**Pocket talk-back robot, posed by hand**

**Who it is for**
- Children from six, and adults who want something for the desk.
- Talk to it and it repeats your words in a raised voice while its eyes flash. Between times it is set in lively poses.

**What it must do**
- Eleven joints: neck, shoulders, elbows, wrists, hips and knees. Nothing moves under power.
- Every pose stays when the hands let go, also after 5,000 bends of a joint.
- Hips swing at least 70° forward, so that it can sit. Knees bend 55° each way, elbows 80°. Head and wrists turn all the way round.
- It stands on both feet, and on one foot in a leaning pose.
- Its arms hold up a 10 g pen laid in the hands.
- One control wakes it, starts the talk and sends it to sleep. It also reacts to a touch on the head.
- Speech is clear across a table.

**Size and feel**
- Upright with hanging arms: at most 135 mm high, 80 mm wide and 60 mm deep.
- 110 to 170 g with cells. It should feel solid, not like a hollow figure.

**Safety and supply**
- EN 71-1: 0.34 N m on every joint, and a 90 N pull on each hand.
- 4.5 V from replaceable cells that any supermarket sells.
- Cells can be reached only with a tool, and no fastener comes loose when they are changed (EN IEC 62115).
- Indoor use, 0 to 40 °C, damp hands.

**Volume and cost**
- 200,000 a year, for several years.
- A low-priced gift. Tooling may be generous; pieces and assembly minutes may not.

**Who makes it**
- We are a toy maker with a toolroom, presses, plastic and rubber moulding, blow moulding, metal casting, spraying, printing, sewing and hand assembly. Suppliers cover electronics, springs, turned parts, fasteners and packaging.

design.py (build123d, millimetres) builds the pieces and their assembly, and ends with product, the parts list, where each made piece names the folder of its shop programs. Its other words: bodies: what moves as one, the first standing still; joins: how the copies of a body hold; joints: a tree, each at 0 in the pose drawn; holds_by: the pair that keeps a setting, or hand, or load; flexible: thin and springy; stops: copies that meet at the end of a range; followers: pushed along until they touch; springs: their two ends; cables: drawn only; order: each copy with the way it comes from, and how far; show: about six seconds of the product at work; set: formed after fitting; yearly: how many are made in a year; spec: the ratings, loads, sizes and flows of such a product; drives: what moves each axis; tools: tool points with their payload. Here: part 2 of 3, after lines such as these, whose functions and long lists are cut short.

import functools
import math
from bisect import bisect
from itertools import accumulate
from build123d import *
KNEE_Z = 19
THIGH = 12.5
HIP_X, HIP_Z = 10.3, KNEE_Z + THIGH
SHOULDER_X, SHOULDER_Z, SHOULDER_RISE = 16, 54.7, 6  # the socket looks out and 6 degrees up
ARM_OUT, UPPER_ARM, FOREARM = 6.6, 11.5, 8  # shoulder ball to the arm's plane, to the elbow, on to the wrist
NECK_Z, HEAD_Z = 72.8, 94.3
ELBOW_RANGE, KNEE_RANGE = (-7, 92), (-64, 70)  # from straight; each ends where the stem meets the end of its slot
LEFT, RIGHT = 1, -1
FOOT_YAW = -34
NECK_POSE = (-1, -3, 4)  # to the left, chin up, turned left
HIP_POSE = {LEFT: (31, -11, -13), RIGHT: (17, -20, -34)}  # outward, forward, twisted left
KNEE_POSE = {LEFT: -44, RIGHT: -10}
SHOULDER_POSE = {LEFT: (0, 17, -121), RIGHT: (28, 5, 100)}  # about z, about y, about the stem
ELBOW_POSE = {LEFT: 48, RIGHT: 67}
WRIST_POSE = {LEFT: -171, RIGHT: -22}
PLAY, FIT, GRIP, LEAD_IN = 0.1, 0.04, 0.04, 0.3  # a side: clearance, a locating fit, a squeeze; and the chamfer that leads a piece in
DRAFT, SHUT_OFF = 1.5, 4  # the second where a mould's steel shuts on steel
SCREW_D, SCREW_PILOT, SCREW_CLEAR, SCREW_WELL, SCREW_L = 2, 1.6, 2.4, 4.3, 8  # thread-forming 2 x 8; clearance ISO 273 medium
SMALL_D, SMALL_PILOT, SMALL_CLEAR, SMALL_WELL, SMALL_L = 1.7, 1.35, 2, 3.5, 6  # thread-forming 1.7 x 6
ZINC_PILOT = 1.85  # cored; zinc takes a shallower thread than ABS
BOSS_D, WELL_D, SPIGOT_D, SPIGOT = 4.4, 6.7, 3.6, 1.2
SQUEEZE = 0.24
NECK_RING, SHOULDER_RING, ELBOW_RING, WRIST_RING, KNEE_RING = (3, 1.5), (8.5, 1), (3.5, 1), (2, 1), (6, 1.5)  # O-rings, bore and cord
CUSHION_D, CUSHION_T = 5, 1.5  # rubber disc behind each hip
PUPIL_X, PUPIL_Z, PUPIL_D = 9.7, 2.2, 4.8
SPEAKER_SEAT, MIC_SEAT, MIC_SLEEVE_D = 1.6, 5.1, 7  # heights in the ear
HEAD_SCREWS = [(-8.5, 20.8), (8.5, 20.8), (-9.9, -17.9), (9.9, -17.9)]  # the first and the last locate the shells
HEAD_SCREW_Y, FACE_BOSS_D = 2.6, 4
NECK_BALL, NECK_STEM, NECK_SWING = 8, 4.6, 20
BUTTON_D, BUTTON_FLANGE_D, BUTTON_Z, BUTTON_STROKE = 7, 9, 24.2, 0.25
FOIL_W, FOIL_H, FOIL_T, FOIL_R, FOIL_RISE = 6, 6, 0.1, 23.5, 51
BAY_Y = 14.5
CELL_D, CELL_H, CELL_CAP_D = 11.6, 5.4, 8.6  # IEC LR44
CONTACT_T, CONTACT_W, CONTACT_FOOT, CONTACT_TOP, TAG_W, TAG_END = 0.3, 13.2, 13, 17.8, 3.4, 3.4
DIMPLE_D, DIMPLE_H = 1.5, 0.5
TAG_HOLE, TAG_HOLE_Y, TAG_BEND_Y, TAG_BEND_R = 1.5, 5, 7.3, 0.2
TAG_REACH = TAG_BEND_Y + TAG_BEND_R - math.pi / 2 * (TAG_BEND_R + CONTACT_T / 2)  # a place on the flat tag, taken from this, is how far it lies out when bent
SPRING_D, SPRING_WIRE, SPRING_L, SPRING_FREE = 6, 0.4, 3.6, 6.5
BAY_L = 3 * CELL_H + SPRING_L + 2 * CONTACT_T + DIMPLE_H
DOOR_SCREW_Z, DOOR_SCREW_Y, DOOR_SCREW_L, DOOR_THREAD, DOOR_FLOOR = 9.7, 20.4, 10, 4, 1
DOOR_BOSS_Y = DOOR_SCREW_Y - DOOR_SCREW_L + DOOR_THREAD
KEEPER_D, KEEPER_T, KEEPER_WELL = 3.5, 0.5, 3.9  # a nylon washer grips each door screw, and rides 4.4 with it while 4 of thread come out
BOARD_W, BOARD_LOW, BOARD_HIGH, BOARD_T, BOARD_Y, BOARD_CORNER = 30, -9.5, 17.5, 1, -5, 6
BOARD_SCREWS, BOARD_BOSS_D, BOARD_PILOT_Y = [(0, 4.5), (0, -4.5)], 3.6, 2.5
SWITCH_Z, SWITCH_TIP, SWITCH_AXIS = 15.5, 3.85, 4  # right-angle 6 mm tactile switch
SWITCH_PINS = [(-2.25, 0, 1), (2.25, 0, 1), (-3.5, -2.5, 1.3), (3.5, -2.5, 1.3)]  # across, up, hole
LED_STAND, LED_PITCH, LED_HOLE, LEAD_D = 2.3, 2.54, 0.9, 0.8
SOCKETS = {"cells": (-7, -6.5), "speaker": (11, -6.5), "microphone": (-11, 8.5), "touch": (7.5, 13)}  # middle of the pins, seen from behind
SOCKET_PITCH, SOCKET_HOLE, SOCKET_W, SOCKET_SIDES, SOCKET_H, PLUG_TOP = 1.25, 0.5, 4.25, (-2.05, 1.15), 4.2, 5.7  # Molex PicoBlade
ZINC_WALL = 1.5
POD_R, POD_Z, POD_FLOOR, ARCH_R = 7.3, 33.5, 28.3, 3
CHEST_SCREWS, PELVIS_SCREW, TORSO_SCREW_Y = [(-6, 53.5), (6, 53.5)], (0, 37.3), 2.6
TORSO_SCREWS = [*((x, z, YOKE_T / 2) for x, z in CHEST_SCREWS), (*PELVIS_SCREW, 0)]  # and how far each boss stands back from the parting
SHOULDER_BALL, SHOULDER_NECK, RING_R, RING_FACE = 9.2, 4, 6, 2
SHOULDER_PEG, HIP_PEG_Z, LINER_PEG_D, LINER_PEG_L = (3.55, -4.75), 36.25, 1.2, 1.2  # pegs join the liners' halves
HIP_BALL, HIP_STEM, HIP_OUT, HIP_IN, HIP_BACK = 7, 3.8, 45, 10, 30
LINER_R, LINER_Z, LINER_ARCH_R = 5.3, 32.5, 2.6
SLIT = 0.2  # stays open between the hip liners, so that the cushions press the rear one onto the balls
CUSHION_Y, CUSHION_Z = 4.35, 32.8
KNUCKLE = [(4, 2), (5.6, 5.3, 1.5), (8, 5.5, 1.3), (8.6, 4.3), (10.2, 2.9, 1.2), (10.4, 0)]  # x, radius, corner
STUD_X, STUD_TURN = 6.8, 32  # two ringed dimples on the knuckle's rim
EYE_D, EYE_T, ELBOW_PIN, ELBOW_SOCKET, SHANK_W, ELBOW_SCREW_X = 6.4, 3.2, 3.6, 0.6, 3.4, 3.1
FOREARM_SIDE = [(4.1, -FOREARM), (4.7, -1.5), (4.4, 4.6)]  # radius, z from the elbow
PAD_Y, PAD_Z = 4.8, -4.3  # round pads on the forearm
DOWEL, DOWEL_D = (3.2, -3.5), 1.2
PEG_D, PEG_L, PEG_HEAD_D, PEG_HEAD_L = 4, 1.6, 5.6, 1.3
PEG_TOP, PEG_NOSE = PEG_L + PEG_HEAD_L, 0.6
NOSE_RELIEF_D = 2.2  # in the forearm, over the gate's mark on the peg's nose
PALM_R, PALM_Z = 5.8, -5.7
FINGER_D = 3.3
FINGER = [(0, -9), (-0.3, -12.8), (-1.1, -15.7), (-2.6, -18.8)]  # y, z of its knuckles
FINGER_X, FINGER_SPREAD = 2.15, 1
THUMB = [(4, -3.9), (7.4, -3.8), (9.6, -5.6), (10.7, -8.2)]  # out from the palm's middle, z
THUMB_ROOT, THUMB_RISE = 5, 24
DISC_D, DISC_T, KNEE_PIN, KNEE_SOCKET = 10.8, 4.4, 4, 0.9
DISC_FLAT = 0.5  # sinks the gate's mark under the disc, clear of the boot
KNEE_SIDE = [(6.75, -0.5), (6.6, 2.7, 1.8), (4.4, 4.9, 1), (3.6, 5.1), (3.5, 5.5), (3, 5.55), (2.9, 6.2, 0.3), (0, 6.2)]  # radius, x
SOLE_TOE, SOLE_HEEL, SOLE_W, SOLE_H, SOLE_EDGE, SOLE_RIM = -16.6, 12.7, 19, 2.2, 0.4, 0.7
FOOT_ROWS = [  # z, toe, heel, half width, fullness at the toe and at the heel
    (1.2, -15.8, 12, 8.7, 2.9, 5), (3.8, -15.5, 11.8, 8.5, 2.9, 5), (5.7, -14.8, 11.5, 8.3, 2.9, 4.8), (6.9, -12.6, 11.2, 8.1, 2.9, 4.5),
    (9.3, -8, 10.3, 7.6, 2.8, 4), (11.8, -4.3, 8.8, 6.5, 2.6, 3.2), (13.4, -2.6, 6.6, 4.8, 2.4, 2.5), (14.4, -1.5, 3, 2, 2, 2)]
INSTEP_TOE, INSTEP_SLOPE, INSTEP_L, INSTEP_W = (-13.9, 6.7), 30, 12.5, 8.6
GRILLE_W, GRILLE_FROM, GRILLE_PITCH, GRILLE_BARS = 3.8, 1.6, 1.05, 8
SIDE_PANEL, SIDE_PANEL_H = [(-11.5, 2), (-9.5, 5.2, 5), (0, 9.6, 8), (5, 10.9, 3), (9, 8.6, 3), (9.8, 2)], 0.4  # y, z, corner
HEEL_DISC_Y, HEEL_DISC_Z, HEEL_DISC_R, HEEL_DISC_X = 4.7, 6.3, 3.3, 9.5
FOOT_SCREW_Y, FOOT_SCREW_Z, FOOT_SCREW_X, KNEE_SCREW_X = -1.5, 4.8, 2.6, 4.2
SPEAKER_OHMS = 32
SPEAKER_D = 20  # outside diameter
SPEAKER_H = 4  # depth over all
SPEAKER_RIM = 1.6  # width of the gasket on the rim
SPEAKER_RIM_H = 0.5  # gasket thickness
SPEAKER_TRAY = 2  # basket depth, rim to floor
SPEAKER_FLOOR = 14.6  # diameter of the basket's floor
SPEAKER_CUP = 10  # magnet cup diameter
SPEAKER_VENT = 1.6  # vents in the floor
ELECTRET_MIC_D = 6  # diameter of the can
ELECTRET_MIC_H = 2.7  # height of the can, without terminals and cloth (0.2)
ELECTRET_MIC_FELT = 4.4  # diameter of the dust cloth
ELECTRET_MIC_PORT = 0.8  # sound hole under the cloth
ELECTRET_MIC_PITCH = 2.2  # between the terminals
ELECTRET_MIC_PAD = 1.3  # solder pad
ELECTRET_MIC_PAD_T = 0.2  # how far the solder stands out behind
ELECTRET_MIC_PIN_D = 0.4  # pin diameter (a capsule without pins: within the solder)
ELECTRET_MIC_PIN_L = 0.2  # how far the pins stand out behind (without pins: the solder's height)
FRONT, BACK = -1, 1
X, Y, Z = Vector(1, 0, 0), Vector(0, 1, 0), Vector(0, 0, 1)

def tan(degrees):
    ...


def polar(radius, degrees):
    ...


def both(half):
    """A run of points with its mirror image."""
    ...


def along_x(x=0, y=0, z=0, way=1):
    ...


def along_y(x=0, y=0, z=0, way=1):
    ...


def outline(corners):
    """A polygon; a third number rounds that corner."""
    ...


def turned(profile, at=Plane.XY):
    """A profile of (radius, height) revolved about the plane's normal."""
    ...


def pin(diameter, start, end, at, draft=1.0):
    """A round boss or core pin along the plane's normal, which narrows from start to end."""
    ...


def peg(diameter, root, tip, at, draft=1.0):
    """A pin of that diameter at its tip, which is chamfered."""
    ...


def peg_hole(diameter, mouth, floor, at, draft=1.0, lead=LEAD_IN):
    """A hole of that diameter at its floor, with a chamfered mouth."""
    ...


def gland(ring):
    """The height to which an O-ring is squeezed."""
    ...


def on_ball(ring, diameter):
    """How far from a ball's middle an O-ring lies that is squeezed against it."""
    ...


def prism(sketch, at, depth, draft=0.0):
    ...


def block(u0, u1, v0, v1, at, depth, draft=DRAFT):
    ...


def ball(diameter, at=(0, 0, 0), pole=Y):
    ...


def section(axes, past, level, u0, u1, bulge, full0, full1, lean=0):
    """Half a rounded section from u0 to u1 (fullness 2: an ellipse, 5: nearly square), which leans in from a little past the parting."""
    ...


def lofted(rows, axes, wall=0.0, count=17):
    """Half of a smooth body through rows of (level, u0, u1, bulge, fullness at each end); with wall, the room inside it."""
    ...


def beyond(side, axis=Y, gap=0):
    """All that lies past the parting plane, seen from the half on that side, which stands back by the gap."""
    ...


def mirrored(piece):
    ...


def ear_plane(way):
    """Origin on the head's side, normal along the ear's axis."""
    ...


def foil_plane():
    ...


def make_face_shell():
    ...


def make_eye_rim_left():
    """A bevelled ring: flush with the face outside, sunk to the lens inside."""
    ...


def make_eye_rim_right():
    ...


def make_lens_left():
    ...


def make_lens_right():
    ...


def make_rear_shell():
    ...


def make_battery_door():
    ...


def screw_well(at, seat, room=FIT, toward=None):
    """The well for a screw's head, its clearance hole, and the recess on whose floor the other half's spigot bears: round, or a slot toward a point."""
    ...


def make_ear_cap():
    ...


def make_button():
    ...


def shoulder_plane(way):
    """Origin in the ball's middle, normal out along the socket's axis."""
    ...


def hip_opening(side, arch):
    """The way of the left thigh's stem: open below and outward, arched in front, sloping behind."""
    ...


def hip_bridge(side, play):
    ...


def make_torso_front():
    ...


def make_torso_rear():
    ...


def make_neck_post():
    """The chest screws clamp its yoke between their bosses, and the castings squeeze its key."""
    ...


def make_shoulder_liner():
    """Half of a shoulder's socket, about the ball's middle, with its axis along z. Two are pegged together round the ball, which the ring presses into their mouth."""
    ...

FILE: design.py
def hip_liner(side):
    with BuildPart() as cup:
        add(ball(2 * LINER_R, (HIP_X, 0, LINER_Z)))
        add(turned([(0, POD_FLOOR), (12, POD_FLOOR + 0.4), (12, 20), (0, 20)], Plane((HIP_X, 0, 0))), mode=Mode.SUBTRACT)
        add(ball(HIP_BALL - GRIP, (HIP_X, 0, HIP_Z)), mode=Mode.SUBTRACT)  # bears at its rim; the cushion, not this fit, gives the grip
        add(hip_opening(side, LINER_ARCH_R), mode=Mode.SUBTRACT)
        add(beyond(FRONT, gap=-CUSHION_Y), mode=Mode.SUBTRACT)  # a flat for the cushion
        add(beyond(-1, Z, 0.15 - LINER_Z - LINER_R), mode=Mode.SUBTRACT)  # and one on which the gate is trimmed
    with BuildPart() as liner:
        add([cup.part, mirrored(cup.part)])
        add(hip_bridge(side, 0))
        add(beyond(side, gap=SLIT / 2), mode=Mode.SUBTRACT)
        for way in (1, -1):  # a peg above each ball holds the halves together, and the rear one rocks on its shoulder
            crown = along_y(way * HIP_X, 0, HIP_PEG_Z)
            if side == FRONT:
                add([pin(2 * LINER_PEG_D, -SLIT, SLIT / 2, crown, 0), peg(LINER_PEG_D + GRIP, 0, SLIT / 2 + LINER_PEG_L, crown, 0)])
            else:
                add(pin(LINER_PEG_D, 0, SLIT / 2 + LINER_PEG_L + 0.2, crown, 0), mode=Mode.SUBTRACT)
    return liner.part


def make_hip_liner_front():
    return hip_liner(FRONT)


def make_hip_liner_rear():
    return hip_liner(BACK)


# ================================================================ arm
SIDEWAYS = Plane((0, 0, 0), x_dir=Z, z_dir=X)


def upper_arm_cores():
    """The ball is cored out from its hidden end; the knuckle has a stepped hole."""
    return [turned([(0, 2.2), (2, 2.2, 1.5), (2.5, -9), (0, -9)], SIDEWAYS),
            turned([(0, 6), (1, 6), (1.1, 9.7), (1.7, 9.75), (1.8, 14), (0, 14)], SIDEWAYS)]


def make_upper_arm():
    """About the shoulder ball's middle; the same piece serves both sides."""
    elbow = along_x(ARM_OUT, 0, -UPPER_ARM)
    with BuildPart() as arm:
        add(ball(SHOULDER_BALL))
        add(turned([(0, 0), (SHOULDER_NECK / 2, 0), *[(r, x, *corner) for x, r, *corner in KNUCKLE]], SIDEWAYS))
        with BuildSketch(along_x(ARM_OUT)):
            with Locations((0, -UPPER_ARM)):
                Circle(EYE_D / 2)
            add(outline(both([(3.4, -3), (SHANK_W / 2, -6.6, 3), (SHANK_W / 2, -UPPER_ARM)])))
        extrude(amount=EYE_T / 2, both=True)
        add(pin(ELBOW_PIN + 2 * PLAY, -3, 3, elbow, 0), mode=Mode.SUBTRACT)
        for way in (1, -1):
            up, out = polar(1, way * STUD_TURN)
            stud = Plane((STUD_X, 0, 0), x_dir=X, z_dir=(0, out, up))
            add(turned([(0, 4), (1.8, 4), (1.8, 5.2), (1.15, 5.55), (0, 5.55)], stud))
            add(turned([(0, 5.1), (0.85, 5.55), (0.85, 6), (0, 6)], stud), mode=Mode.SUBTRACT)
        add(upper_arm_cores(), mode=Mode.SUBTRACT)
    return arm.part


def elbow_slot(relief=0):
    """Deep in front, where the upper arm lies when the elbow is bent."""
    with BuildSketch() as slot:
        Circle(EYE_D / 2 + 0.2)
        add(outline([(-7, -SHANK_W / 2 - 0.25), (0, -SHANK_W / 2 - 0.25), (2.1, 1), (2.15, 3.3), (7, 3.3), (7, 9), (-7, 9)]))
    return prism(slot.sketch, along_x(-1), 1 + EYE_T / 2 + relief)


def wrist_seat():
    """The ring on the peg's nose presses its head onto the ledge; inside the ring the roof is open to the elbow's slot."""
    neck, head, ring, roof = PEG_D / 2 + FIT, PEG_HEAD_D / 2 + PLAY, WRIST_RING[0] / 2 + 1.3 * WRIST_RING[1], PEG_TOP + gland(WRIST_RING)
    bore, top = NOSE_RELIEF_D / 2, FOREARM - EYE_D / 2 + 0.2
    return turned([(0, -1), (neck, -1), (neck, PEG_L, 0.2), (head, PEG_L + 0.04), (head, PEG_TOP + PLAY), (ring, PEG_TOP + 2 * PLAY), (ring, roof),
                   (bore, roof), (bore, top), (0, top)], Plane.XY.offset(-FOREARM))


def elbow_gland():
    return pin(ELBOW_RING[0] + 2.9 * ELBOW_RING[1], 0, EYE_T / 2 + gland(ELBOW_RING), along_x())


@functools.cache
def forearm_half(screwed):
    """The half on the +x side, about the elbow; the inner half takes the screw's head."""
    elbow, cheek = along_x(), EYE_T / 2
    (r0, z0), middle, (r1, z1) = FOREARM_SIDE
    with BuildPart() as half:
        with BuildSketch(Plane.XZ):
            with BuildLine():
                ThreePointArc((r0, z0 + 0.15), middle, (r1, z1))
                Polyline((r1, z1), (0, z1 + 0.2), (0, z0), (r0, z0 + 0.15))
            make_face()
        revolve(axis=Axis.Z)
        for way in (1, -1):  # a round pad on front and back
            add(turned([(0, 3), (2.1, 3), (1.9, PAD_Y, 0.25), (0, PAD_Y)], along_y(0, 0, PAD_Z, way)))
        add(beyond(1, X), mode=Mode.SUBTRACT)
        add(prism(outline([(-6, 1), (-1.8, 5), (-1.8, 9), (-6, 9)]), along_x(-1), 8, -1), mode=Mode.SUBTRACT)
        add([elbow_slot(PLAY * (not screwed)), wrist_seat()], mode=Mode.SUBTRACT)
        if screwed:
            add(pin(ELBOW_PIN - 0.05 + 2 * FIT, 0, cheek + ELBOW_SOCKET, elbow, 0), mode=Mode.SUBTRACT)  # the pivot bottoms here
            add(turned([(0, 0), (SMALL_CLEAR / 2, 0), (SMALL_CLEAR / 2, ELBOW_SCREW_X), (SMALL_WELL / 2, ELBOW_SCREW_X),
                        (SMALL_WELL / 2 + 0.1, 6), (0, 6)], elbow), mode=Mode.SUBTRACT)
            add(pin(DOWEL_D + 2 * FIT, -1, 1.4, along_x(0, *DOWEL), 0), mode=Mode.SUBTRACT)
        else:
            add(elbow_gland(), mode=Mode.SUBTRACT)  # its ring presses the eye onto the other cheek
            add(peg(ELBOW_PIN - 0.05, cheek + 1, -cheek - ELBOW_SOCKET, elbow, 0.55))  # the pivot
            add(pin(SMALL_PILOT + 0.05, -3, 3.6, elbow, 0.5), mode=Mode.SUBTRACT)
            add(peg(DOWEL_D, 0.5, -1.2, along_x(0, *DOWEL), 0))  # a dowel clocks the halves
    return half.part


def make_forearm_outer_left():
    return forearm_half(False)


def make_forearm_inner_left():
    return mirrored(forearm_half(True))


def make_forearm_outer_right():
    return mirrored(forearm_half(False))


def make_forearm_inner_right():
    return forearm_half(True)


def digit(knuckles):
    """A finger: one rounded barrel for each of its three bones, with a smaller ball in each joint."""
    with BuildPart() as finger:
        for k, (a, b) in enumerate(zip(knuckles, knuckles[1:])):
            r, length, last = FINGER_D / 2, (b - a).length, k == len(knuckles) - 2
            tip = [(r, length + 1.2, 1.4), (0, length + 1.2)] if last else [(r, length - 0.15, 0.6), (0, length - 0.15)]
            add(turned([(0, 0.15), (r, 0.15, 0.6), *tip], Plane(a, x_dir=Y.cross(b - a), z_dir=b - a)))
            if k:
                add(ball(FINGER_D - 0.15, a))
    return finger.part


def thumb_points():
    return [Vector(x, -max(x - THUMB_ROOT, 0) * tan(THUMB_RISE), z) for x, z in THUMB]


@functools.cache
def make_hand_left():
    """About the wrist, fingers down, palm forward and thumb outward."""
    palm = along_y(0, 0, PALM_Z)
    with BuildPart() as hand:
        with BuildSketch(Plane(palm.origin, x_dir=Z, z_dir=Z.cross(Y))):
            with BuildLine():
                hollow = ThreePointArc((0, -1.5), (2.2, -1.75), (4.1, -2.6))
                back = Spline((4.8, -2.6), (PALM_R, 0), (4.4, 2.7), (0, 3.8), tangents=((1, 1.2), (-1, 0)))
                Line(hollow @ 1, back @ 0)
                Line(back @ 1, hollow @ 0)
            make_face()
        revolve(axis=Axis(palm.origin, Y))
        add(prism(outline(both([(3.1, PALM_Z + 3.4, 1), (2.4, PALM_Z - 3.2, 1)])), Plane.XZ.offset(-1), -3, 5))  # plate on the back of the hand
        add(pin(3.4, 3, 4.4, palm, 8))
        add(pin(2.2, 4.6, 4, palm, 20), mode=Mode.SUBTRACT)
        nose = WRIST_RING[0] / 2 + 0.03
        add(turned([(0, -2.4), (3, -2.4), (3.2, -0.25, 0.4), (PEG_D / 2, -0.1, 0.2), (PEG_D / 2, PEG_L, 0.2), (PEG_HEAD_D / 2, PEG_L + 0.04),
                    (PEG_HEAD_D / 2, PEG_TOP, LEAD_IN), (nose, PEG_TOP), (nose, PEG_TOP + PEG_NOSE, 0.2), (0, PEG_TOP + PEG_NOSE)]))
        for way in (1, -1):
            add(digit([Vector(way * (FINGER_X + (FINGER[0][1] - z) * tan(FINGER_SPREAD)), y, z) for y, z in FINGER]))
        add(digit(thumb_points()))
    return hand.part


def make_hand_right():
    return mirrored(make_hand_left())


# ================================================================ leg
def make_thigh():
    """About the hip ball's middle."""
    knee = along_x(0, 0, -THIGH)
    r, t, bore = DISC_D / 2, DISC_T / 2, KNEE_PIN / 2 + PLAY
    with BuildPart() as thigh:
        add(ball(HIP_BALL, pole=X))
        add(pin(HIP_STEM, 0, -THIGH + r - 1, Plane.XY, 0))
        add(turned([(bore + LEAD_IN, -t), (r - 0.06, -t, 0.3), (r, 0), (r - 0.06, t, 0.3), (bore + LEAD_IN, t), (bore + 0.04, t - LEAD_IN), (bore, 0),
                    (bore + 0.04, LEAD_IN - t)], knee))
        flat = DISC_FLAT - THIGH - r
        add(prism(outline(both([(0, flat), (3, flat + 3 * tan(DRAFT)), (3, flat - 2)])), Plane.XZ.offset(-r), DISC_D), mode=Mode.SUBTRACT)
        for way in (1, -1):  # the ball is cored from both sides
            add(pin(2.2, HIP_BALL / 2 + 1, 0.7, along_x(way=way), 2), mode=Mode.SUBTRACT)
    return thigh.part


@functools.cache
def foot_skin(wall=0.0):
    return lofted(FOOT_ROWS[:-1] if wall else FOOT_ROWS, (Z, Y, X), wall)


def sole():
    """Half of it, with the fullness of the foot's lowest row."""
    with BuildPart() as plate:
        extrude(Face(section((Z, Y, X), 0.4, 0, SOLE_TOE, SOLE_HEEL, SOLE_W / 2, *FOOT_ROWS[0][4:])), SOLE_H, dir=Z)
        for end, radius in ((0, SOLE_EDGE), (-1, SOLE_RIM)):
            fillet(plate.faces().sort_by(Axis.Z)[end].edges().filter_by(GeomType.LINE, reverse=True).sort_by(SortBy.LENGTH)[-1], radius)
    return plate.part


def knee_slot(relief=0):
    """Each end lies along the thigh's stem at that end of its range."""
    def end(angle):
        up, out = polar(1, abs(angle))
        inner, outer = ((y * up - HIP_STEM / 2) / out for y in (4, 6.8))
        return [(math.copysign(y, angle), z) for y, z in ((4, inner), (6.8, outer), (9, outer), (9, 9))]

    with BuildSketch() as slot:
        Circle(DISC_D / 2 + 0.2)
        add(outline(end(KNEE_RANGE[1]) + end(KNEE_RANGE[0])[::-1]))
    return prism(slot.sketch, along_x(-1, 0, KNEE_Z), 1 + DISC_T / 2 + relief)


def knee_gland():
    inner, floor = KNEE_RING[0] / 2 - PLAY, DISC_T / 2 + gland(KNEE_RING)
    outer = inner + 1.3 * KNEE_RING[1]
    return turned([(inner - 0.1, 1), (outer + 0.1, 1), (outer, floor, 0.3), (inner, floor, 0.3)], along_x(0, 0, KNEE_Z))


def side_panel():
    """The raised quarter on the boot's side."""
    with BuildPart() as panel:
        add(prism(outline(SIDE_PANEL), along_x(3), 8))
        add(Pos(SIDE_PANEL_H, 0, 0) * foot_skin(), mode=Mode.INTERSECT)
        fillet(panel.faces().filter_by(GeomType.BSPLINE).edges(), SIDE_PANEL_H - 0.05)
    return panel.part


@functools.cache
def boot_half(screwed):
    """The half on the +x side, about the sole under the knee; the inner half takes the screws' heads."""
    knee, screw, cheek = along_x(0, 0, KNEE_Z), along_x(0, FOOT_SCREW_Y, FOOT_SCREW_Z), DISC_T / 2
    pivot = KNEE_PIN - 0.15  # at its tip
    run, rise = polar(1, INSTEP_SLOPE)
    instep = Plane((0, *INSTEP_TOE), x_dir=(0, run, rise), z_dir=X)
    with BuildPart() as half:
        add([foot_skin(), sole()])
        add(side_panel())
        add(turned([(0, -0.5), *KNEE_SIDE], knee))
        add(turned([(0, 5), (HEEL_DISC_R + 0.3, 5), (HEEL_DISC_R, HEEL_DISC_X, 0.4), (2.5, HEEL_DISC_X), (2.4, HEEL_DISC_X - 0.3), (1.9, HEEL_DISC_X - 0.3),
                    (1.8, HEEL_DISC_X), (0, HEEL_DISC_X)], along_x(0, HEEL_DISC_Y, HEEL_DISC_Z)))
        add(prism(outline([(-0.5, -2), (INSTEP_W / 2 + 1.2, -2), (INSTEP_W / 2 - 0.3, -0.2, 1.2), (-0.5, 0)]),
                  Plane(instep.origin, x_dir=X, z_dir=-instep.x_dir), -INSTEP_L))
        for k in range(GRILLE_BARS):
            bar = instep.shift_origin(instep.from_local_coords((GRILLE_FROM + k * GRILLE_PITCH, -0.1)))
            add(turned([(0, -0.5), (0.38, -0.5), (0.34, GRILLE_W / 2), (0, GRILLE_W / 2)], bar))
        with BuildPart(mode=Mode.ADD):  # four rivet heads round the knee
            with BuildSketch(knee.offset(2.5)):
                with PolarLocations(5, 4, 45):
                    Circle(0.8)
            extrude(amount=2.5)
            add(Pos(0.3, 0, 0) * turned([(0, -0.5), *KNEE_SIDE], knee), mode=Mode.INTERSECT)
        add(beyond(1, X), mode=Mode.SUBTRACT)
        add(foot_skin(ZINC_WALL) & block(-20, 20, ZINC_WALL + 0.2, 11.6, along_x(-0.5), 10, 2), mode=Mode.SUBTRACT)
        add(knee_slot(PLAY * (not screwed)), mode=Mode.SUBTRACT)
        if screwed:
            add(pin(WELL_D, 0, 7.4, screw, -1.5) & foot_skin(ZINC_WALL / 2))
            add(screw_well(screw, FOOT_SCREW_X, toward=knee.origin), mode=Mode.SUBTRACT)  # its slot clocks the halves about the pivot
            add(peg_hole(pivot + 2 * FIT, cheek, cheek + KNEE_SOCKET, knee), mode=Mode.SUBTRACT)  # the pivot bottoms here, and lines the soles up
            add(turned([(0, 0), (SCREW_CLEAR / 2, 0), (SCREW_CLEAR / 2, KNEE_SCREW_X), (2, KNEE_SCREW_X), (2.1, 7), (0, 7)], knee), mode=Mode.SUBTRACT)
        else:
            web = block(-0.6, 0.6, -FOOT_SCREW_Z + 1, 0, screw, 7.6, -1.5)
            add((pin(BOSS_D, 0, 7.6, screw, -1.5) + web) & foot_skin(ZINC_WALL / 2))
            add(peg(SPIGOT_D, 0.5, -SPIGOT, screw))
            add(pin(ZINC_PILOT, -SPIGOT, 6.3, screw, 0.6), mode=Mode.SUBTRACT)
            add(knee_gland(), mode=Mode.SUBTRACT)  # its ring presses the thigh's disc onto the other cheek
            add(peg(pivot, cheek + 0.5, -cheek - KNEE_SOCKET, knee, 0.8))
            add(pin(ZINC_PILOT, -cheek - KNEE_SOCKET, 4.6, knee, 0.6), mode=Mode.SUBTRACT)
            add(turned([(1.6, 5.9), (2.1, 5.9), (2.2, 6.5), (1.5, 6.5)], knee), mode=Mode.SUBTRACT)
    return half.part


def make_boot_outer_left():
    return boot_half(False)


def make_boot_inner_left():
    return mirrored(boot_half(True))


def make_boot_outer_right():
    return mirrored(boot_half(False))


def make_boot_inner_right():
    return boot_half(True)


# ================================================================ electrics
def contact_outline():
    """Along the head's y, and across."""
    floor = BAY_Y - CELL_D / 2 - 0.2
    side = [(TAG_END, TAG_W / 2, 0.5), (floor + 0.3, TAG_W / 2), (CONTACT_FOOT, CELL_D / 2 - 0.3, 0.3), (CONTACT_FOOT, CONTACT_W / 2, 0.3),
            (CONTACT_TOP, CONTACT_W / 2, 1)]
    return side + [(u, -v, *corner) for u, v, *corner in side[::-1]]


def contact_blank():
    with BuildPart() as blank:
        with BuildSketch():
            add(outline(contact_outline()))
            with Locations((TAG_HOLE_Y, 0)):
                Circle(TAG_HOLE / 2, mode=Mode.SUBTRACT)
        extrude(amount=CONTACT_T)
        for level, mode in ((CONTACT_T, Mode.ADD), (0, Mode.SUBTRACT)):  # the dimple that touches the cell, or centres the spring
            add(pin(DIMPLE_D + 2 * DIMPLE_H, level, level + DIMPLE_H, Plane((BAY_Y, 0, 0)), 45), mode=mode)
    return blank.part


def make_cell_contact():
    """Slid down its grooves and through the bay's floor; its tag is then bent outward under it."""
    root = Plane.YZ.offset(TAG_BEND_Y)
    with BuildPart() as tag:
        add(contact_blank())
        split(bisect_by=Plane.YZ.offset(TAG_REACH - TAG_BEND_R), keep=Keep.BOTTOM)
    with BuildPart() as contact:
        add(contact_blank())
        split(bisect_by=root)
        revolve(contact.faces().sort_by(Axis.X)[0], Axis((TAG_BEND_Y, 0, -TAG_BEND_R), -Y), 90)
        add(Pos(TAG_BEND_Y - TAG_BEND_R, 0, -TAG_REACH) * Rot(0, -90, 0) * tag.part)
    return contact.part


def tube(outer, bore, length):
    return turned([(bore / 2, 0), (outer / 2, 0), (outer / 2, length), (bore / 2, length)])


def make_cell_spring():
    return tube(SPRING_D, SPRING_D - 2 * SPRING_WIRE, SPRING_L)


def make_cell():
    """Plus on z = 0."""
    return turned([(0, 0), (CELL_D / 2, 0, 0.3), (CELL_D / 2, CELL_H - 0.5, 0.5), (CELL_CAP_D / 2, CELL_H - 0.5), (CELL_CAP_D / 2, CELL_H, 0.2), (0, CELL_H)])


def board_outline():
    return both([(BOARD_W / 2 - BOARD_CORNER, BOARD_HIGH), (BOARD_W / 2, BOARD_HIGH - BOARD_CORNER), (BOARD_W / 2, BOARD_LOW)])


def make_main_board():
    holes = [(x, z, SMALL_CLEAR) for x, z in BOARD_SCREWS] + [(x, SWITCH_Z + z, d) for x, z, d in SWITCH_PINS]
    holes += [(way * PUPIL_X + leg * LED_PITCH / 2, PUPIL_Z, LED_HOLE) for way in (1, -1) for leg in (1, -1)]
    holes += [(x + leg * SOCKET_PITCH / 2, z, SOCKET_HOLE) for x, z in SOCKETS.values() for leg in (1, -1)]
    with BuildPart() as board:
        with BuildSketch():
            add(outline(board_outline()))
            for x, z, d in holes:
                with Locations((x, z)):
                    Circle(d / 2, mode=Mode.SUBTRACT)
        extrude(amount=BOARD_T)
    return board.part

def switch_plane():
    """On the plunger's axis, 4 above the board's top; the normal runs along the plunger."""
    return along_y(z=SWITCH_AXIS)


def make_switch_body():
    with BuildPart() as switch:
        add(block(-3.7, 3.7, -0.9, 2.6, Plane.XY, 7, 0))
        for x, y, hole in SWITCH_PINS:
            add(pin(hole - 0.3, -2.5, 1, Plane((x, y, 0)), 0))
            if y:
                add(block(x - 0.2, x + 0.2, -4.2, 0, Plane.XY, 5, 0))
        add(pin(3.6, 1.6, 3, switch_plane(), 0), mode=Mode.SUBTRACT)
    return switch.part


def make_switch_plunger():
    return pin(3.5, 1.6 + BUTTON_STROKE, SWITCH_TIP, switch_plane(), 0)


def plug_nose(squeeze=0.0):
    """Its rib lets it in one way only."""
    with BuildPart() as nose:
        with BuildSketch(Plane.XY.offset(1)):
            add(outline(both([(0.5, -1.75), (0.5, -1.35), (1.7 + squeeze, -1.35), (1.7 + squeeze, 0.75)])))
        extrude(amount=SOCKET_H - 1)
    return nose.part


def make_socket():
    with BuildPart() as socket:
        add(block(-SOCKET_W / 2, SOCKET_W / 2, *SOCKET_SIDES, Plane.XY, SOCKET_H, 0))
        add(plug_nose(), mode=Mode.SUBTRACT)
        for leg in (1, -1):
            add(pin(SOCKET_HOLE - 0.15, -2.3, 0.5, Plane((leg * SOCKET_PITCH / 2, 0, 0)), 0))
    return socket.part


def make_plug():
    with BuildPart() as plug:
        add(plug_nose(GRIP / 2))
        add(block(-SOCKET_W / 2, SOCKET_W / 2, *SOCKET_SIDES, Plane.XY.offset(SOCKET_H), PLUG_TOP - SOCKET_H, 0))
    return plug.part


def make_led():
    with BuildPart() as led:
        add(turned([(0, 0), (1.9, 0), (1.9, 1), (1.5, 1), (1.5, 5.2, 1.45), (0, 5.2)]))
        with Locations((-LED_PITCH / 2, 0, -2), (LED_PITCH / 2, 0, -2)):
            Box(0.5, 0.5, 4)
    return led.part


def make_touch_foil():
    return block(-FOIL_W / 2, FOIL_W / 2, -FOIL_H / 2, FOIL_H / 2, Plane.XY, FOIL_T, 0)


def make_speaker_basket():
    a, b, g = SPEAKER_D / 2 - SPEAKER_RIM - 0.8, SPEAKER_FLOOR / 2, -SPEAKER_RIM_H
    with BuildPart() as basket:
        with BuildSketch(Plane.XZ):  # 0.5 mm sheet, pressed to a tray with a flat rim
            with BuildLine():
                Polyline((0, -SPEAKER_TRAY), (b, -SPEAKER_TRAY), (a, g), (SPEAKER_D / 2, g), (SPEAKER_D / 2, g - 0.5),
                         (a + 0.5, g - 0.5), (b + 0.4, -SPEAKER_TRAY - 0.5), (0, -SPEAKER_TRAY - 0.5), close=True)
            make_face()
        revolve(axis=Axis.Z)
        with PolarLocations((SPEAKER_CUP + SPEAKER_FLOOR) / 4, 6):
            Cylinder(SPEAKER_VENT / 2, 100, mode=Mode.SUBTRACT)
        with Locations((0, 0, -SPEAKER_H)):
            Cylinder(SPEAKER_CUP / 2, SPEAKER_H - SPEAKER_TRAY, align=(Align.CENTER, Align.CENTER, Align.MIN))  # the magnet in its cup
        fillet(basket.edges().group_by(Axis.Z)[0], 0.5)
    return basket.part


def make_speaker_cone():
    a, g, c = SPEAKER_D / 2 - SPEAKER_RIM, -SPEAKER_RIM_H, SPEAKER_CUP * 0.36
    roll, low = 0.07 * SPEAKER_D, -SPEAKER_TRAY + 0.6
    with BuildPart() as cone:
        with BuildSketch(Plane.XZ):  # rim, roll, cone and dome: one curve drawn twice, 0.25 mm apart
            with BuildLine():
                for up in (0, 0.25):
                    Line((a - 0.02, g + up), (a - 0.8, g + up))
                    ThreePointArc((a - 0.8, g + up), (a - 0.8 - roll / 2, g + up + 0.1 * roll), (a - 0.8 - roll, g + up))
                    Line((a - 0.8 - roll, g + up), (c, low + up))
                    ThreePointArc((c, low + up), (c / 2, low + up + 0.19 * c), (0, low + up + 0.25 * c))
                Line((a - 0.02, g), (a - 0.02, g + 0.25))
                Line((0, low + 0.25 * c), (0, low + 0.25 * c + 0.25))
            make_face()
        revolve(axis=Axis.Z)
    return cone.part


def make_speaker_gasket():
    with BuildPart() as gasket:
        Cylinder(SPEAKER_D / 2, SPEAKER_RIM_H, align=(Align.CENTER, Align.CENTER, Align.MAX))
        Cylinder(SPEAKER_D / 2 - SPEAKER_RIM, SPEAKER_RIM_H, align=(Align.CENTER, Align.CENTER, Align.MAX), mode=Mode.SUBTRACT)
    return gasket.part


def make_speaker_terminals():
    wide = (SPEAKER_FLOOR - SPEAKER_CUP) / 2 - 0.6
    with BuildPart() as terminals:
        with Locations((0, -(SPEAKER_FLOOR + SPEAKER_CUP) / 4, -SPEAKER_TRAY - 0.5)):
            Box(SPEAKER_CUP * 0.38, wide, 0.6, align=(Align.CENTER, Align.CENTER, Align.MAX))
        with Locations(*both([(SPEAKER_CUP * 0.1, -(SPEAKER_FLOOR + SPEAKER_CUP) / 4, -SPEAKER_TRAY - 1.1)])):
            Cylinder(min(wide, SPEAKER_CUP * 0.2) * 0.4, 0.2, align=(Align.CENTER, Align.CENTER, Align.MAX))  # solder
    return terminals.part


def make_electret_mic_can():
    with BuildPart() as can:
        Cylinder(ELECTRET_MIC_D / 2, ELECTRET_MIC_H, align=(Align.CENTER, Align.CENTER, Align.MIN))
        fillet(can.edges().group_by(Axis.Z)[-1], 0.25)
        fillet(can.edges().group_by(Axis.Z)[0], 0.15)  # the edge is rolled over the board
        Cylinder(ELECTRET_MIC_D / 2 - 0.6, 0.2, align=(Align.CENTER, Align.CENTER, Align.MIN), mode=Mode.SUBTRACT)
        with Locations((0, 0, 0.2)):
            Cylinder(ELECTRET_MIC_D / 2 - 0.2, ELECTRET_MIC_H - 0.4, align=(Align.CENTER, Align.CENTER, Align.MIN), mode=Mode.SUBTRACT)
        with Locations((0, 0, ELECTRET_MIC_H)):
            Cylinder(ELECTRET_MIC_PORT / 2, 1, mode=Mode.SUBTRACT)
    return can.part


def make_electret_mic_cloth():
    with BuildPart() as cloth:
        with Locations((0, 0, ELECTRET_MIC_H)):
            Cylinder(ELECTRET_MIC_FELT / 2, 0.2, align=(Align.CENTER, Align.CENTER, Align.MIN))
    return cloth.part


def make_electret_mic_board():
    with BuildPart() as board:
        with Locations((0, 0, 0.2)):
            Cylinder(ELECTRET_MIC_D / 2 - 0.2, 0.4, align=(Align.CENTER, Align.CENTER, Align.MIN))
    return board.part


def make_electret_mic_terminals():
    with BuildPart() as terminals:
        with Locations((-ELECTRET_MIC_PITCH / 2, 0, 0.2), (ELECTRET_MIC_PITCH / 2, 0, 0.2)):
            Cylinder(ELECTRET_MIC_PAD / 2, ELECTRET_MIC_PAD_T + 0.2, align=(Align.CENTER, Align.CENTER, Align.MAX))
            Cylinder(ELECTRET_MIC_PIN_D / 2, ELECTRET_MIC_PIN_L + 0.2, align=(Align.CENTER, Align.CENTER, Align.MAX))
        with Locations((ELECTRET_MIC_PITCH / 2, 0, 0.2)):  # the track that joins ground to the can
            Box(ELECTRET_MIC_D / 2 - 0.6 - ELECTRET_MIC_PITCH / 2, ELECTRET_MIC_PAD / 2, 0.05, align=(Align.MIN, Align.CENTER, Align.MAX))
    return terminals.part


def make_microphone_sleeve():
    return tube(MIC_SLEEVE_D + 0.3, ELECTRET_MIC_D, ELECTRET_MIC_H)  # its wall is squeezed by a fifth


def make_keeper():
    return tube(KEEPER_D, SMALL_PILOT, KEEPER_T)


def o_ring(bore, cord):
    with BuildPart() as ring:
        Torus((bore + cord) / 2, cord / 2)
    return ring.part


def make_cushion():
    return pin(CUSHION_D, 0, CUSHION_T, Plane.XY, 0)


def tapping_screw(d, length):
    head, high = 0.95 * d, 0.83 * d
    with BuildPart() as screw:
        add(turned([(0, -length), (0.1 * d, -length), (d / 2, 0.8 * d - length), (d / 2, 0), (head, 0), (head, 0.48 * d), (0.65 * d, high), (0, high)]))
        for turn in (0, 90):  # cross recess
            add(Rot(0, 0, turn) * prism(outline(both([(0.6 * d, high + 0.1), (0.15 * d, 0.25 * d)])), Plane.XZ.offset(-0.11 * d), 0.22 * d), mode=Mode.SUBTRACT)
    return screw.part


def make_screw():
    return tapping_screw(SCREW_D, SCREW_L)


def make_small_screw():
    return tapping_screw(SMALL_D, SMALL_L)


def make_door_screw():
    return tapping_screw(SMALL_D, DOOR_SCREW_L)


# ================================================================ where each link stands
def leg_chain(way):
    """Thigh and boot, seen from the torso."""
    out, forward, twist = HIP_POSE[way]
    thigh = Pos(way * HIP_X, 0, HIP_Z) * Rot(0, -way * out, 0) * Rot(-forward, 0, 0) * Rot(0, 0, twist)
    return thigh, thigh * Pos(0, 0, -THIGH) * Rot(KNEE_POSE[way], 0, 0) * Pos(0, 0, -KNEE_Z)


SIDES = (LEFT, RIGHT)
TORSO = Rot(0, 0, FOOT_YAW) * leg_chain(RIGHT)[1].inverse()
HEAD = TORSO * Pos(0, 0, NECK_Z) * Rot(0, NECK_POSE[0], 0) * Rot(-NECK_POSE[1], 0, NECK_POSE[2]) * Pos(0, 0, HEAD_Z - NECK_Z)
THIGHS, BOOTS = ({way: TORSO * leg_chain(way)[k] for way in SIDES} for k in (0, 1))
ARMS = {way: TORSO * Pos(way * SHOULDER_X, 0, SHOULDER_Z) * Rot(0, 0, z) * Rot(0, y, 0) * Rot(x, 0, 0) for way, (z, y, x) in SHOULDER_POSE.items()}
FOREARMS = {way: ARMS[way] * Pos(way * ARM_OUT, 0, -UPPER_ARM) * Rot(-ELBOW_POSE[way], 0, 0) for way in SIDES}
HANDS = {way: FOREARMS[way] * Pos(0, 0, -FOREARM) * Rot(0, 0, WRIST_POSE[way]) for way in SIDES}
EARS = {way: HEAD * ear_plane(way).location for way in SIDES}
BOARD = HEAD * along_y(y=BOARD_Y).location * Rot(0, 0, 180)
SWITCH = BOARD * Pos(0, SWITCH_Z, BOARD_T)
SPEAKER = EARS[RIGHT] * Pos(0, 0, SPEAKER_SEAT) * Rot(0, 0, 180)
MICROPHONE = EARS[LEFT] * Pos(0, 0, MIC_SEAT - 2.9)
FOIL = HEAD * foil_plane().location
SHOULDERS = {way: TORSO * shoulder_plane(way).location for way in SIDES}
PLUGS = {name: BOARD * Pos(*place) * Rot(0, 180, 0) for name, place in SOCKETS.items()}
STACK = BAY_L / 2 - CONTACT_T  # to a contact's face

if __name__ == "__main__":
    liner, ear, upper_arm, thigh = make_shoulder_liner(), make_ear_cap(), make_upper_arm(), make_thigh()
    contact, cell, led, keeper = make_cell_contact(), make_cell(), make_led(), make_keeper()
    screw, small_screw, door_screw = make_screw(), make_small_screw(), make_door_screw()
    socket, plug, cushion = make_socket(), make_plug(), make_cushion()
    shoulder_ring, elbow_ring, wrist_ring, knee_ring = (o_ring(*ring) for ring in (SHOULDER_RING, ELBOW_RING, WRIST_RING, KNEE_RING))
    assembly = Compound(children=[
        BOOTS[RIGHT] * make_boot_outer_right(),  # Right outer boot-1
        BOOTS[RIGHT] * make_boot_inner_right(),  # Right inner boot-1
        BOOTS[LEFT] * make_boot_outer_left(),  # Left outer boot-1
        BOOTS[LEFT] * make_boot_inner_left(),  # Left inner boot-1
        *[THIGHS[way] * thigh for way in SIDES],  # Thigh
        TORSO * make_torso_front(),  # Front torso-1
        TORSO * make_torso_rear(),  # Rear torso-1
        TORSO * make_hip_liner_front(),  # Front hip liner-1
        TORSO * make_hip_liner_rear(),  # Rear hip liner-1
        *[SHOULDERS[way] * Rot(0, 0, 90 + 90 * way * side) * liner for side in (FRONT, BACK) for way in SIDES],  # Shoulder liner
        TORSO * make_neck_post(),  # Neck post-1
        *[ARMS[way] * Rot(0, 0, 90 - 90 * way) * upper_arm for way in SIDES],  # Upper arm
        FOREARMS[LEFT] * make_forearm_outer_left(),  # Left outer forearm-1
        FOREARMS[LEFT] * make_forearm_inner_left(),  # Left inner forearm-1
        FOREARMS[RIGHT] * make_forearm_outer_right(),  # Right outer forearm-1
        FOREARMS[RIGHT] * make_forearm_inner_right(),  # Right inner forearm-1
        HANDS[LEFT] * make_hand_left(),  # Left hand-1
        HANDS[RIGHT] * make_hand_right(),  # Right hand-1
        HEAD * make_face_shell(),  # Face shell-1
        HEAD * make_rear_shell(),  # Rear head shell-1
        HEAD * make_eye_rim_left(),  # Left eye rim-1
        HEAD * make_eye_rim_right(),  # Right eye rim-1
        HEAD * make_lens_left(),  # Left lens-1
        HEAD * make_lens_right(),  # Right lens-1
        *[EARS[way] * ear for way in SIDES],  # Ear cap
        HEAD * make_button(),  # Button-1
        HEAD * make_battery_door(),  # Battery door-1
        *[HEAD * along_x(way * BAY_L / 2, way=-way).location * contact for way in SIDES],  # Cell contact
        HEAD * along_x(-STACK, BAY_Y).location * make_cell_spring(),  # Cell spring-1
        *[HEAD * along_x(STACK - DIMPLE_H - k * CELL_H, BAY_Y, way=-1).location * cell for k in range(3)],  # Cell
        BOARD * make_main_board(),  # Main board-1
        SWITCH * make_switch_body(),  # Switch body-1
        SWITCH * make_switch_plunger(),  # Switch plunger-1
        *[HEAD * along_y(way * PUPIL_X, BOARD_Y - LED_STAND, PUPIL_Z, FRONT).location * led for way in SIDES],  # Eye LED
        *[place * socket for place in PLUGS.values()],  # Socket
        *[place * plug for place in PLUGS.values()],  # Plug
        SPEAKER * make_speaker_basket(),  # Speaker basket-1
        SPEAKER * make_speaker_cone(),  # Speaker cone-1
        SPEAKER * make_speaker_gasket(),  # Speaker gasket-1
        SPEAKER * make_speaker_terminals(),  # Speaker terminals-1
        MICROPHONE * make_electret_mic_can(),  # Microphone can-1
        MICROPHONE * make_electret_mic_cloth(),  # Microphone cloth-1
        MICROPHONE * make_electret_mic_board(),  # Microphone board-1
        MICROPHONE * make_electret_mic_terminals(),  # Microphone terminals-1
        MICROPHONE * make_microphone_sleeve(),  # Microphone sleeve-1
        FOIL * make_touch_foil(),  # Touch foil-1
        *[BOOTS[way] * along_x(-way * KNEE_SCREW_X, 0, KNEE_Z, -way).location * screw for way in SIDES],  # Knee screw
        *[BOOTS[way] * along_x(-way * FOOT_SCREW_X, FOOT_SCREW_Y, FOOT_SCREW_Z, -way).location * screw for way in SIDES],  # Foot screw
        *[TORSO * along_y(x, back + TORSO_SCREW_Y, z).location * screw for x, z, back in TORSO_SCREWS],  # Torso screw
        *[HEAD * along_y(x, HEAD_SCREW_Y, z).location * screw for x, z in HEAD_SCREWS],  # Head screw
        *[FOREARMS[way] * along_x(-way * ELBOW_SCREW_X, way=-way).location * small_screw for way in SIDES],  # Elbow screw
        *[HEAD * along_y(x, BOARD_Y, z, FRONT).location * small_screw for x, z in BOARD_SCREWS],  # Board screw
        *[HEAD * along_y(0, DOOR_SCREW_Y, way * DOOR_SCREW_Z).location * door_screw for way in (1, -1)],  # Door screw
        *[HEAD * along_y(0, DOOR_BOSS_Y + PLAY, way * DOOR_SCREW_Z).location * keeper for way in (1, -1)],  # Keeper washer
        HEAD * along_y(0, on_ball(NECK_RING, NECK_BALL), NECK_Z - HEAD_Z).location * o_ring(*NECK_RING),  # Neck ring-1
        *[SHOULDERS[way] * Pos(0, 0, -on_ball(SHOULDER_RING, SHOULDER_BALL)) * shoulder_ring for way in SIDES],  # Shoulder ring
        *[FOREARMS[way] * along_x(way * (EYE_T + gland(ELBOW_RING)) / 2).location * elbow_ring for way in SIDES],  # Elbow ring
        *[HANDS[way] * Pos(0, 0, PEG_TOP + gland(WRIST_RING) / 2) * wrist_ring for way in SIDES],  # Wrist ring
        *[BOOTS[way] * along_x(way * (DISC_T + gland(KNEE_RING)) / 2, 0, KNEE_Z).location * knee_ring for way in SIDES],  # Knee ring
        *[TORSO * along_y(way * HIP_X, CUSHION_Y - CUSHION_T * SQUEEZE, CUSHION_Z).location * cushion for way in SIDES],  # Hip cushion
    ])


# ================================================================ the product
def spot(place, x=0, y=0, z=0):
    return list((place * Pos(x, y, z)).position)


def heading(place, x=0, y=0, z=0):
    return list(((place * Pos(x, y, z)).position - place.position).normalized())


def copies(name, count):
    return [f"{name}-{k + 1}" for k in range(count)]


def put(names, place, x, y, z, travel=40):
    return {"put": [names] if isinstance(names, str) else names, "from": heading(place, x, y, z), "travel": travel}


def made(folder, material, finish):
    return {"folder": folder, "material": material, "finish": finish}


def lead(colour, *points):
    """A 30 AWG lead in the head, through (place, point, direction)."""
    return {"d": LEAD_D, "finish": f"{colour} plastic", "through": [["head", spot(place, *point), heading(place, *way)] for place, point, way in points]}


def pole(name, leg):
    """Where a lead enters its plug; leg 1 lies toward the robot's left."""
    return PLUGS[name], (leg * SOCKET_PITCH / 2, 0, PLUG_TOP), (0, 0, -1)


def arm_steps(side, way, k):
    place, name = FOREARMS[way], side.lower()
    return [
        {"group": f"{name} hand", "steps": [{"put": [f"{side} hand-1"]}, put(f"Wrist ring-{k}", HANDS[way], 0, 0, 1)]},
        {"group": f"{name} shoulder", "steps": [
            {"put": [f"Upper arm-{k}"]}, put(f"Shoulder ring-{k}", SHOULDERS[way], 0, 0, -1),
            put(f"Shoulder liner-{k}", TORSO, 0, -1, 0), put(f"Shoulder liner-{k + 2}", TORSO, 0, 1, 0)]},
        {"group": f"{name} arm", "steps": [
            {"put": [f"{side} outer forearm-1"]}, put(f"Elbow ring-{k}", place, -way, 0, 0), put(f"@{name} shoulder", place, -way, 0, 0),
            put(f"@{name} hand", place, -way, 0, 0), put(f"{side} inner forearm-1", place, -way, 0, 0), put(f"Elbow screw-{k}", place, -way, 0, 0)]}]


def leg_steps(side, way, k):
    place = BOOTS[way]
    return {"group": f"{side.lower()} leg", "steps": [
        {"put": [f"{side} outer boot-1"]}, put(f"Knee ring-{k}", place, -way, 0, 0), put(f"Thigh-{k}", place, -way, 0, 0),
        put(f"{side} inner boot-1", place, -way, 0, 0), put([f"Knee screw-{k}", f"Foot screw-{k}"], place, -way, 0, 0)]}


def arm_joints(side, way, k):
    name = side.lower()
    return [
        {"name": f"{name} shoulder", "type": "ball", "on": "torso", "moves": f"{name} upper arm", "at": spot(ARMS[way]), "axis": heading(TORSO, x=1),
         "holds_by": [f"Shoulder ring-{k}", f"Upper arm-{k}"], **TRAVEL[f"{name} shoulder"]},
        {"name": f"{name} elbow", "type": "hinge", "on": f"{name} upper arm", "moves": f"{name} forearm", "at": spot(FOREARMS[way]),
         "axis": heading(FOREARMS[way], x=-1), "holds_by": [f"Elbow ring-{k}", f"Upper arm-{k}"], **TRAVEL[f"{name} elbow"]},
        {"name": f"{name} wrist", "type": "hinge", "on": f"{name} forearm", "moves": f"{name} hand", "at": spot(HANDS[way]),
         "axis": heading(HANDS[way], z=1), "holds_by": [f"Wrist ring-{k}", f"{side} hand-1"], **TRAVEL[f"{name} wrist"]}]


# The toy is held in the hand while its legs are posed.
HEAD_ASIDE = {"neck.lean": 14}
TRAVEL = {
    "neck": {"range": {"tilt": [-16, 22], "lean": [-16, 14]}, "after": {"left shoulder.turn": 60}},
    "left shoulder": {"range": {"tilt": [-21, 32], "lean": [-11, 19]}, "after": {**HEAD_ASIDE, "left wrist": -90, "left elbow": 42}},
    "right shoulder": {"range": {"tilt": [-43, 5], "lean": [-14, 27]}},
    "left elbow": {"range": [end - ELBOW_POSE[LEFT] for end in ELBOW_RANGE], "after": HEAD_ASIDE},
    "right elbow": {"range": [end - ELBOW_POSE[RIGHT] for end in ELBOW_RANGE]},
    "left wrist": {"after": HEAD_ASIDE},
    "right wrist": {},
    "left hip": {"range": {"tilt": [-16, 91], "lean": [-39, 14]}, "lifted": True},
    "right hip": {"range": {"tilt": [-27, 25], "lean": [-96, 10]}, "lifted": True},
    "left knee": {"range": [end - KNEE_POSE[LEFT] for end in KNEE_RANGE], "lifted": True},
    "right knee": {"range": [KNEE_POSE[RIGHT] - end for end in KNEE_RANGE[::-1]], "lifted": True},
}
# Rubber of 70 Shore A, squeezed by 24% (0.24 or 0.36 mm), sets each joint; friction is 0.7 on rubber and 0.2 to 0.3 between the hard pieces.
#   joint     spring              presses   slips at, N m   the weight asks at most
#   knee      ring 6 x 1.5        31 N      0.11            0.07
#   hip       cushion 5 x 1.5     59 N      0.09            0.05
#   neck      ring 3 x 1.5        18 N      0.05 to 0.07    0.01
#   shoulder  ring 8.5 x 1        26 N      0.06 to 0.09    0.005, with a pen
#   elbow     ring 3.5 x 1        12 N      0.03            0.003
#   wrist     ring 2 x 1          8 N       0.015           0.001
ABUSE_TORQUE, ABUSE_PULL = 0.34, 90  # N m and N, the torque and tension tests of EN 71-1
TURQUOISE, WHITE, BLACK = "#2fd0c8", "#f0f2f0 plastic", "#141416 plastic"
BIG_SCREW, SMALL_SCREW, LONG_SCREW = ({"bought": f"TAPPING {d}x{length}", "finish": "nickel steel"}
                                      for d, length in ((SCREW_D, SCREW_L), (SMALL_D, SMALL_L), (SMALL_D, DOOR_SCREW_L)))
RINGS = {"Neck ring": NECK_RING, "Shoulder ring": SHOULDER_RING, "Elbow ring": ELBOW_RING, "Wrist ring": WRIST_RING, "Knee ring": KNEE_RING}
TACTILE = "tactile switch 6 x 6, right-angle, 1.6 N, 12 V 50 mA"
LOUDSPEAKER, CAPSULE = f"small loudspeaker 20 x 4, {SPEAKER_OHMS} ohm, 0.25 W", "electret microphone capsule 6 x 2.7, solder pads, -42 dB"
SPEAKER_PARTS = [f"Speaker {part}-1" for part in ("basket", "cone", "gasket", "terminals")]
TAG_X, TAG_Y = BAY_L / 2 + TAG_REACH - TAG_HOLE_Y, TAG_BEND_Y - TAG_BEND_R - CONTACT_T
MICROPHONE_PARTS = [f"Microphone {part}-1" for part in ("can", "cloth", "board", "terminals")]

product = {
    "name": "Mini talk-back posable robot",
    "yearly": 200000,
    "pieces": {
        **{f"{side} {half} boot": made(f"boot_{half}_{side.lower()}", "zinc", f"{TURQUOISE} paint")
           for side in ("Left", "Right") for half in ("outer", "inner")},
        **{f"{side} {half} forearm": made(f"forearm_{half}_{side.lower()}", "ABS", WHITE) for side in ("Left", "Right") for half in ("outer", "inner")},
        **{f"{side} hand": made(f"hand_{side.lower()}", "PA6-GF30", BLACK) for side in ("Left", "Right")},  # the wrist peg takes 0.34 N m at 54 MPa, and its ledge 90 N at 10 MPa
        **{f"{side} eye rim": made(f"eye_rim_{side.lower()}", "ABS", "#b4b4ba paint") for side in ("Left", "Right")},
        **{f"{side} lens": made(f"lens_{side.lower()}", "PC", "#10c850 plastic") for side in ("Left", "Right")},
        "Thigh": made("thigh", "PA6-GF30", BLACK),
        "Upper arm": made("upper_arm", "PA6-GF30", BLACK),
        "Front torso": made("torso_front", "zinc", f"{TURQUOISE} paint"),
        "Rear torso": made("torso_rear", "zinc", f"{TURQUOISE} paint"),
        "Front hip liner": made("hip_liner_front", "acetal (POM)", WHITE),
        "Rear hip liner": made("hip_liner_rear", "acetal (POM)", WHITE),
        "Shoulder liner": made("shoulder_liner", "acetal (POM)", WHITE),
        "Neck post": made("neck_post", "acetal (POM)", WHITE),
        "Face shell": made("face_shell", "ABS", WHITE),
        "Rear head shell": made("rear_shell", "ABS", WHITE),
        "Ear cap": made("ear_cap", "ABS", f"{TURQUOISE} plastic"),
        "Button": made("button", "ABS", WHITE),
        "Battery door": made("battery_door", "ABS", WHITE),
        "Cell contact": {**made("cell_contact", "brass C260", "nickel"), "set": True},
        "Cell spring": made("cell_spring", "spring steel", "nickel"),
        "Main board": made("main_board", "FR4", "green"),
        "Cell": {"bought": "alkaline button cell LR44, 1.5 V, 120 mAh", "material": "steel", "finish": "nickel", "grams": 1.95},
        "Switch body": {"bought": TACTILE, "material": "PA6", "finish": BLACK, "grams": 0.4},
        "Switch plunger": {"bought": TACTILE, "material": "acetal (POM)", "finish": "grey plastic", "grams": 0.03},
        "Eye LED": {"bought": "LED 3", "finish": "#30ff70 plastic"},
        "Speaker basket": {"bought": LOUDSPEAKER, "material": "zinc steel", "finish": "zinc steel", "grams": 2.4},
        "Speaker cone": {"bought": LOUDSPEAKER, "material": "paper or polyester film", "finish": "black", "grams": 0.08, "flexible": True},
        "Speaker gasket": {"bought": LOUDSPEAKER, "material": "grey board", "finish": "grey", "grams": 0.04},
        "Speaker terminals": {"bought": LOUDSPEAKER, "material": "epoxy board with solder pads", "finish": "green", "grams": 0.01},
        "Microphone can": {"bought": CAPSULE, "material": "aluminium", "finish": "aluminium", "grams": 0.16},
        "Microphone cloth": {"bought": CAPSULE, "material": "polyester cloth", "finish": "black", "grams": 0.001},
        "Microphone board": {"bought": CAPSULE, "material": "glass epoxy board", "finish": "green", "grams": 0.084},
        "Microphone terminals": {"bought": CAPSULE, "material": "tinned copper", "finish": "tin", "grams": 0.004},
        "Microphone sleeve": {"bought": "rubber sleeve for a 6 mm microphone", "material": "silicone", "finish": "black rubber", "grams": 0.04},
        "Touch foil": {"bought": "self-adhesive copper foil 6 x 6", "material": "copper", "finish": "copper", "grams": 0.02},
        "Keeper washer": {"bought": "nylon screw-retaining washer for a 1.7 screw, 1.35 x 3.5 x 0.5", "material": "PA6", "finish": WHITE, "grams": 0.005},
        "Socket": {"bought": "wire-to-board socket, PicoBlade 53047, 2 pins, 1.25 pitch, 1 A", "material": "PA6", "finish": WHITE, "grams": 0.05},
        "Plug": {"bought": "keyed crimp plug, PicoBlade 51021, 2 pins, 1.25 pitch, 1 A", "material": "PA6", "finish": WHITE, "grams": 0.04},
        **{name: {"bought": f"ORING {bore}x{cord}", "material": "rubber EPDM", "finish": "black rubber"} for name, (bore, cord) in RINGS.items()},
        "Hip cushion": {"bought": "self-adhesive rubber pad 5 x 1.5, 70 Shore A", "material": "rubber EPDM", "finish": "black rubber", "grams": 0.035},
        **{name: BIG_SCREW for name in ("Knee screw", "Foot screw", "Torso screw", "Head screw")},
        **{name: SMALL_SCREW for name in ("Elbow screw", "Board screw")},
        "Door screw": LONG_SCREW,
    },
    "bodies": {
        "right boot": ["Right outer boot-1", "Right inner boot-1", "Knee screw-2", "Foot screw-2", "Knee ring-2"],
        "right thigh": ["Thigh-2"],
        "torso": ["Front torso-1", "Rear torso-1", "Front hip liner-1", "Rear hip liner-1", "Neck post-1",
                  *copies("Shoulder liner", 4), *copies("Shoulder ring", 2), *copies("Hip cushion", 2), *copies("Torso screw", 3)],
        "left thigh": ["Thigh-1"],
        "left boot": ["Left outer boot-1", "Left inner boot-1", "Knee screw-1", "Foot screw-1", "Knee ring-1"],
        "left upper arm": ["Upper arm-1"],
        "left forearm": ["Left outer forearm-1", "Left inner forearm-1", "Elbow screw-1", "Elbow ring-1", "Wrist ring-1"],
        "left hand": ["Left hand-1"],
        "right upper arm": ["Upper arm-2"],
        "right forearm": ["Right outer forearm-1", "Right inner forearm-1", "Elbow screw-2", "Elbow ring-2", "Wrist ring-2"],
        "right hand": ["Right hand-1"],
        "head": ["Face shell-1", "Rear head shell-1", "Left eye rim-1", "Right eye rim-1", "Left lens-1", "Right lens-1", "Battery door-1", "Cell spring-1",
                 "Main board-1", "Switch body-1", *SPEAKER_PARTS, *MICROPHONE_PARTS, "Microphone sleeve-1", "Touch foil-1",
                 "Neck ring-1", *copies("Cell", 3), *copies("Head screw", 4), *copies("Socket", 4), *copies("Plug", 4),
                 *(copy for name in ("Ear cap", "Cell contact", "Eye LED", "Board screw", "Door screw", "Keeper washer") for copy in copies(name, 2))],
        "button": ["Button-1"],
        "plunger": ["Switch plunger-1"],
    },
    "joins": [
        ["Left lens-1", "Face shell-1", "glue"], ["Right lens-1", "Face shell-1", "glue"],
        ["Left eye rim-1", "Left lens-1", "glue"], ["Right eye rim-1", "Right lens-1", "glue"],
        ["Touch foil-1", "Face shell-1", "glue"], ["Speaker gasket-1", "Ear cap-2", "glue"],
        ["Microphone sleeve-1", "Ear cap-1", "press"], ["Microphone can-1", "Microphone sleeve-1", "press"],  # the pocket squeezes the sleeve onto the can
        ["Switch body-1", "Main board-1", "solder"], ["Eye LED-1", "Main board-1", "solder"], ["Eye LED-2", "Main board-1", "solder"],
        ["Cell spring-1", "Cell contact-2", "solder"],
        *[[socket, "Main board-1", "solder"] for socket in copies("Socket", 4)],
        *[[plug, socket, "press"] for plug, socket in zip(copies("Plug", 4), copies("Socket", 4))],
        *[[ear, "Rear head shell-1", "glue"] for ear in copies("Ear cap", 2)],  # solvent cement in the half seat
        *[[cushion, "Rear torso-1", "glue"] for cushion in copies("Hip cushion", 2)],
        ["Shoulder liner-1", "Shoulder liner-3", "press"], ["Shoulder liner-2", "Shoulder liner-4", "press"],
        ["Front hip liner-1", "Rear hip liner-1", "press"],
        ["Neck post-1", "Front torso-1", "press"],  # onto the chest spigots; the chest screws then clamp its yoke
        *[[contact, "Rear head shell-1", "stake"] for contact in copies("Cell contact", 2)],  # the tag is bent over, not upset
    ],
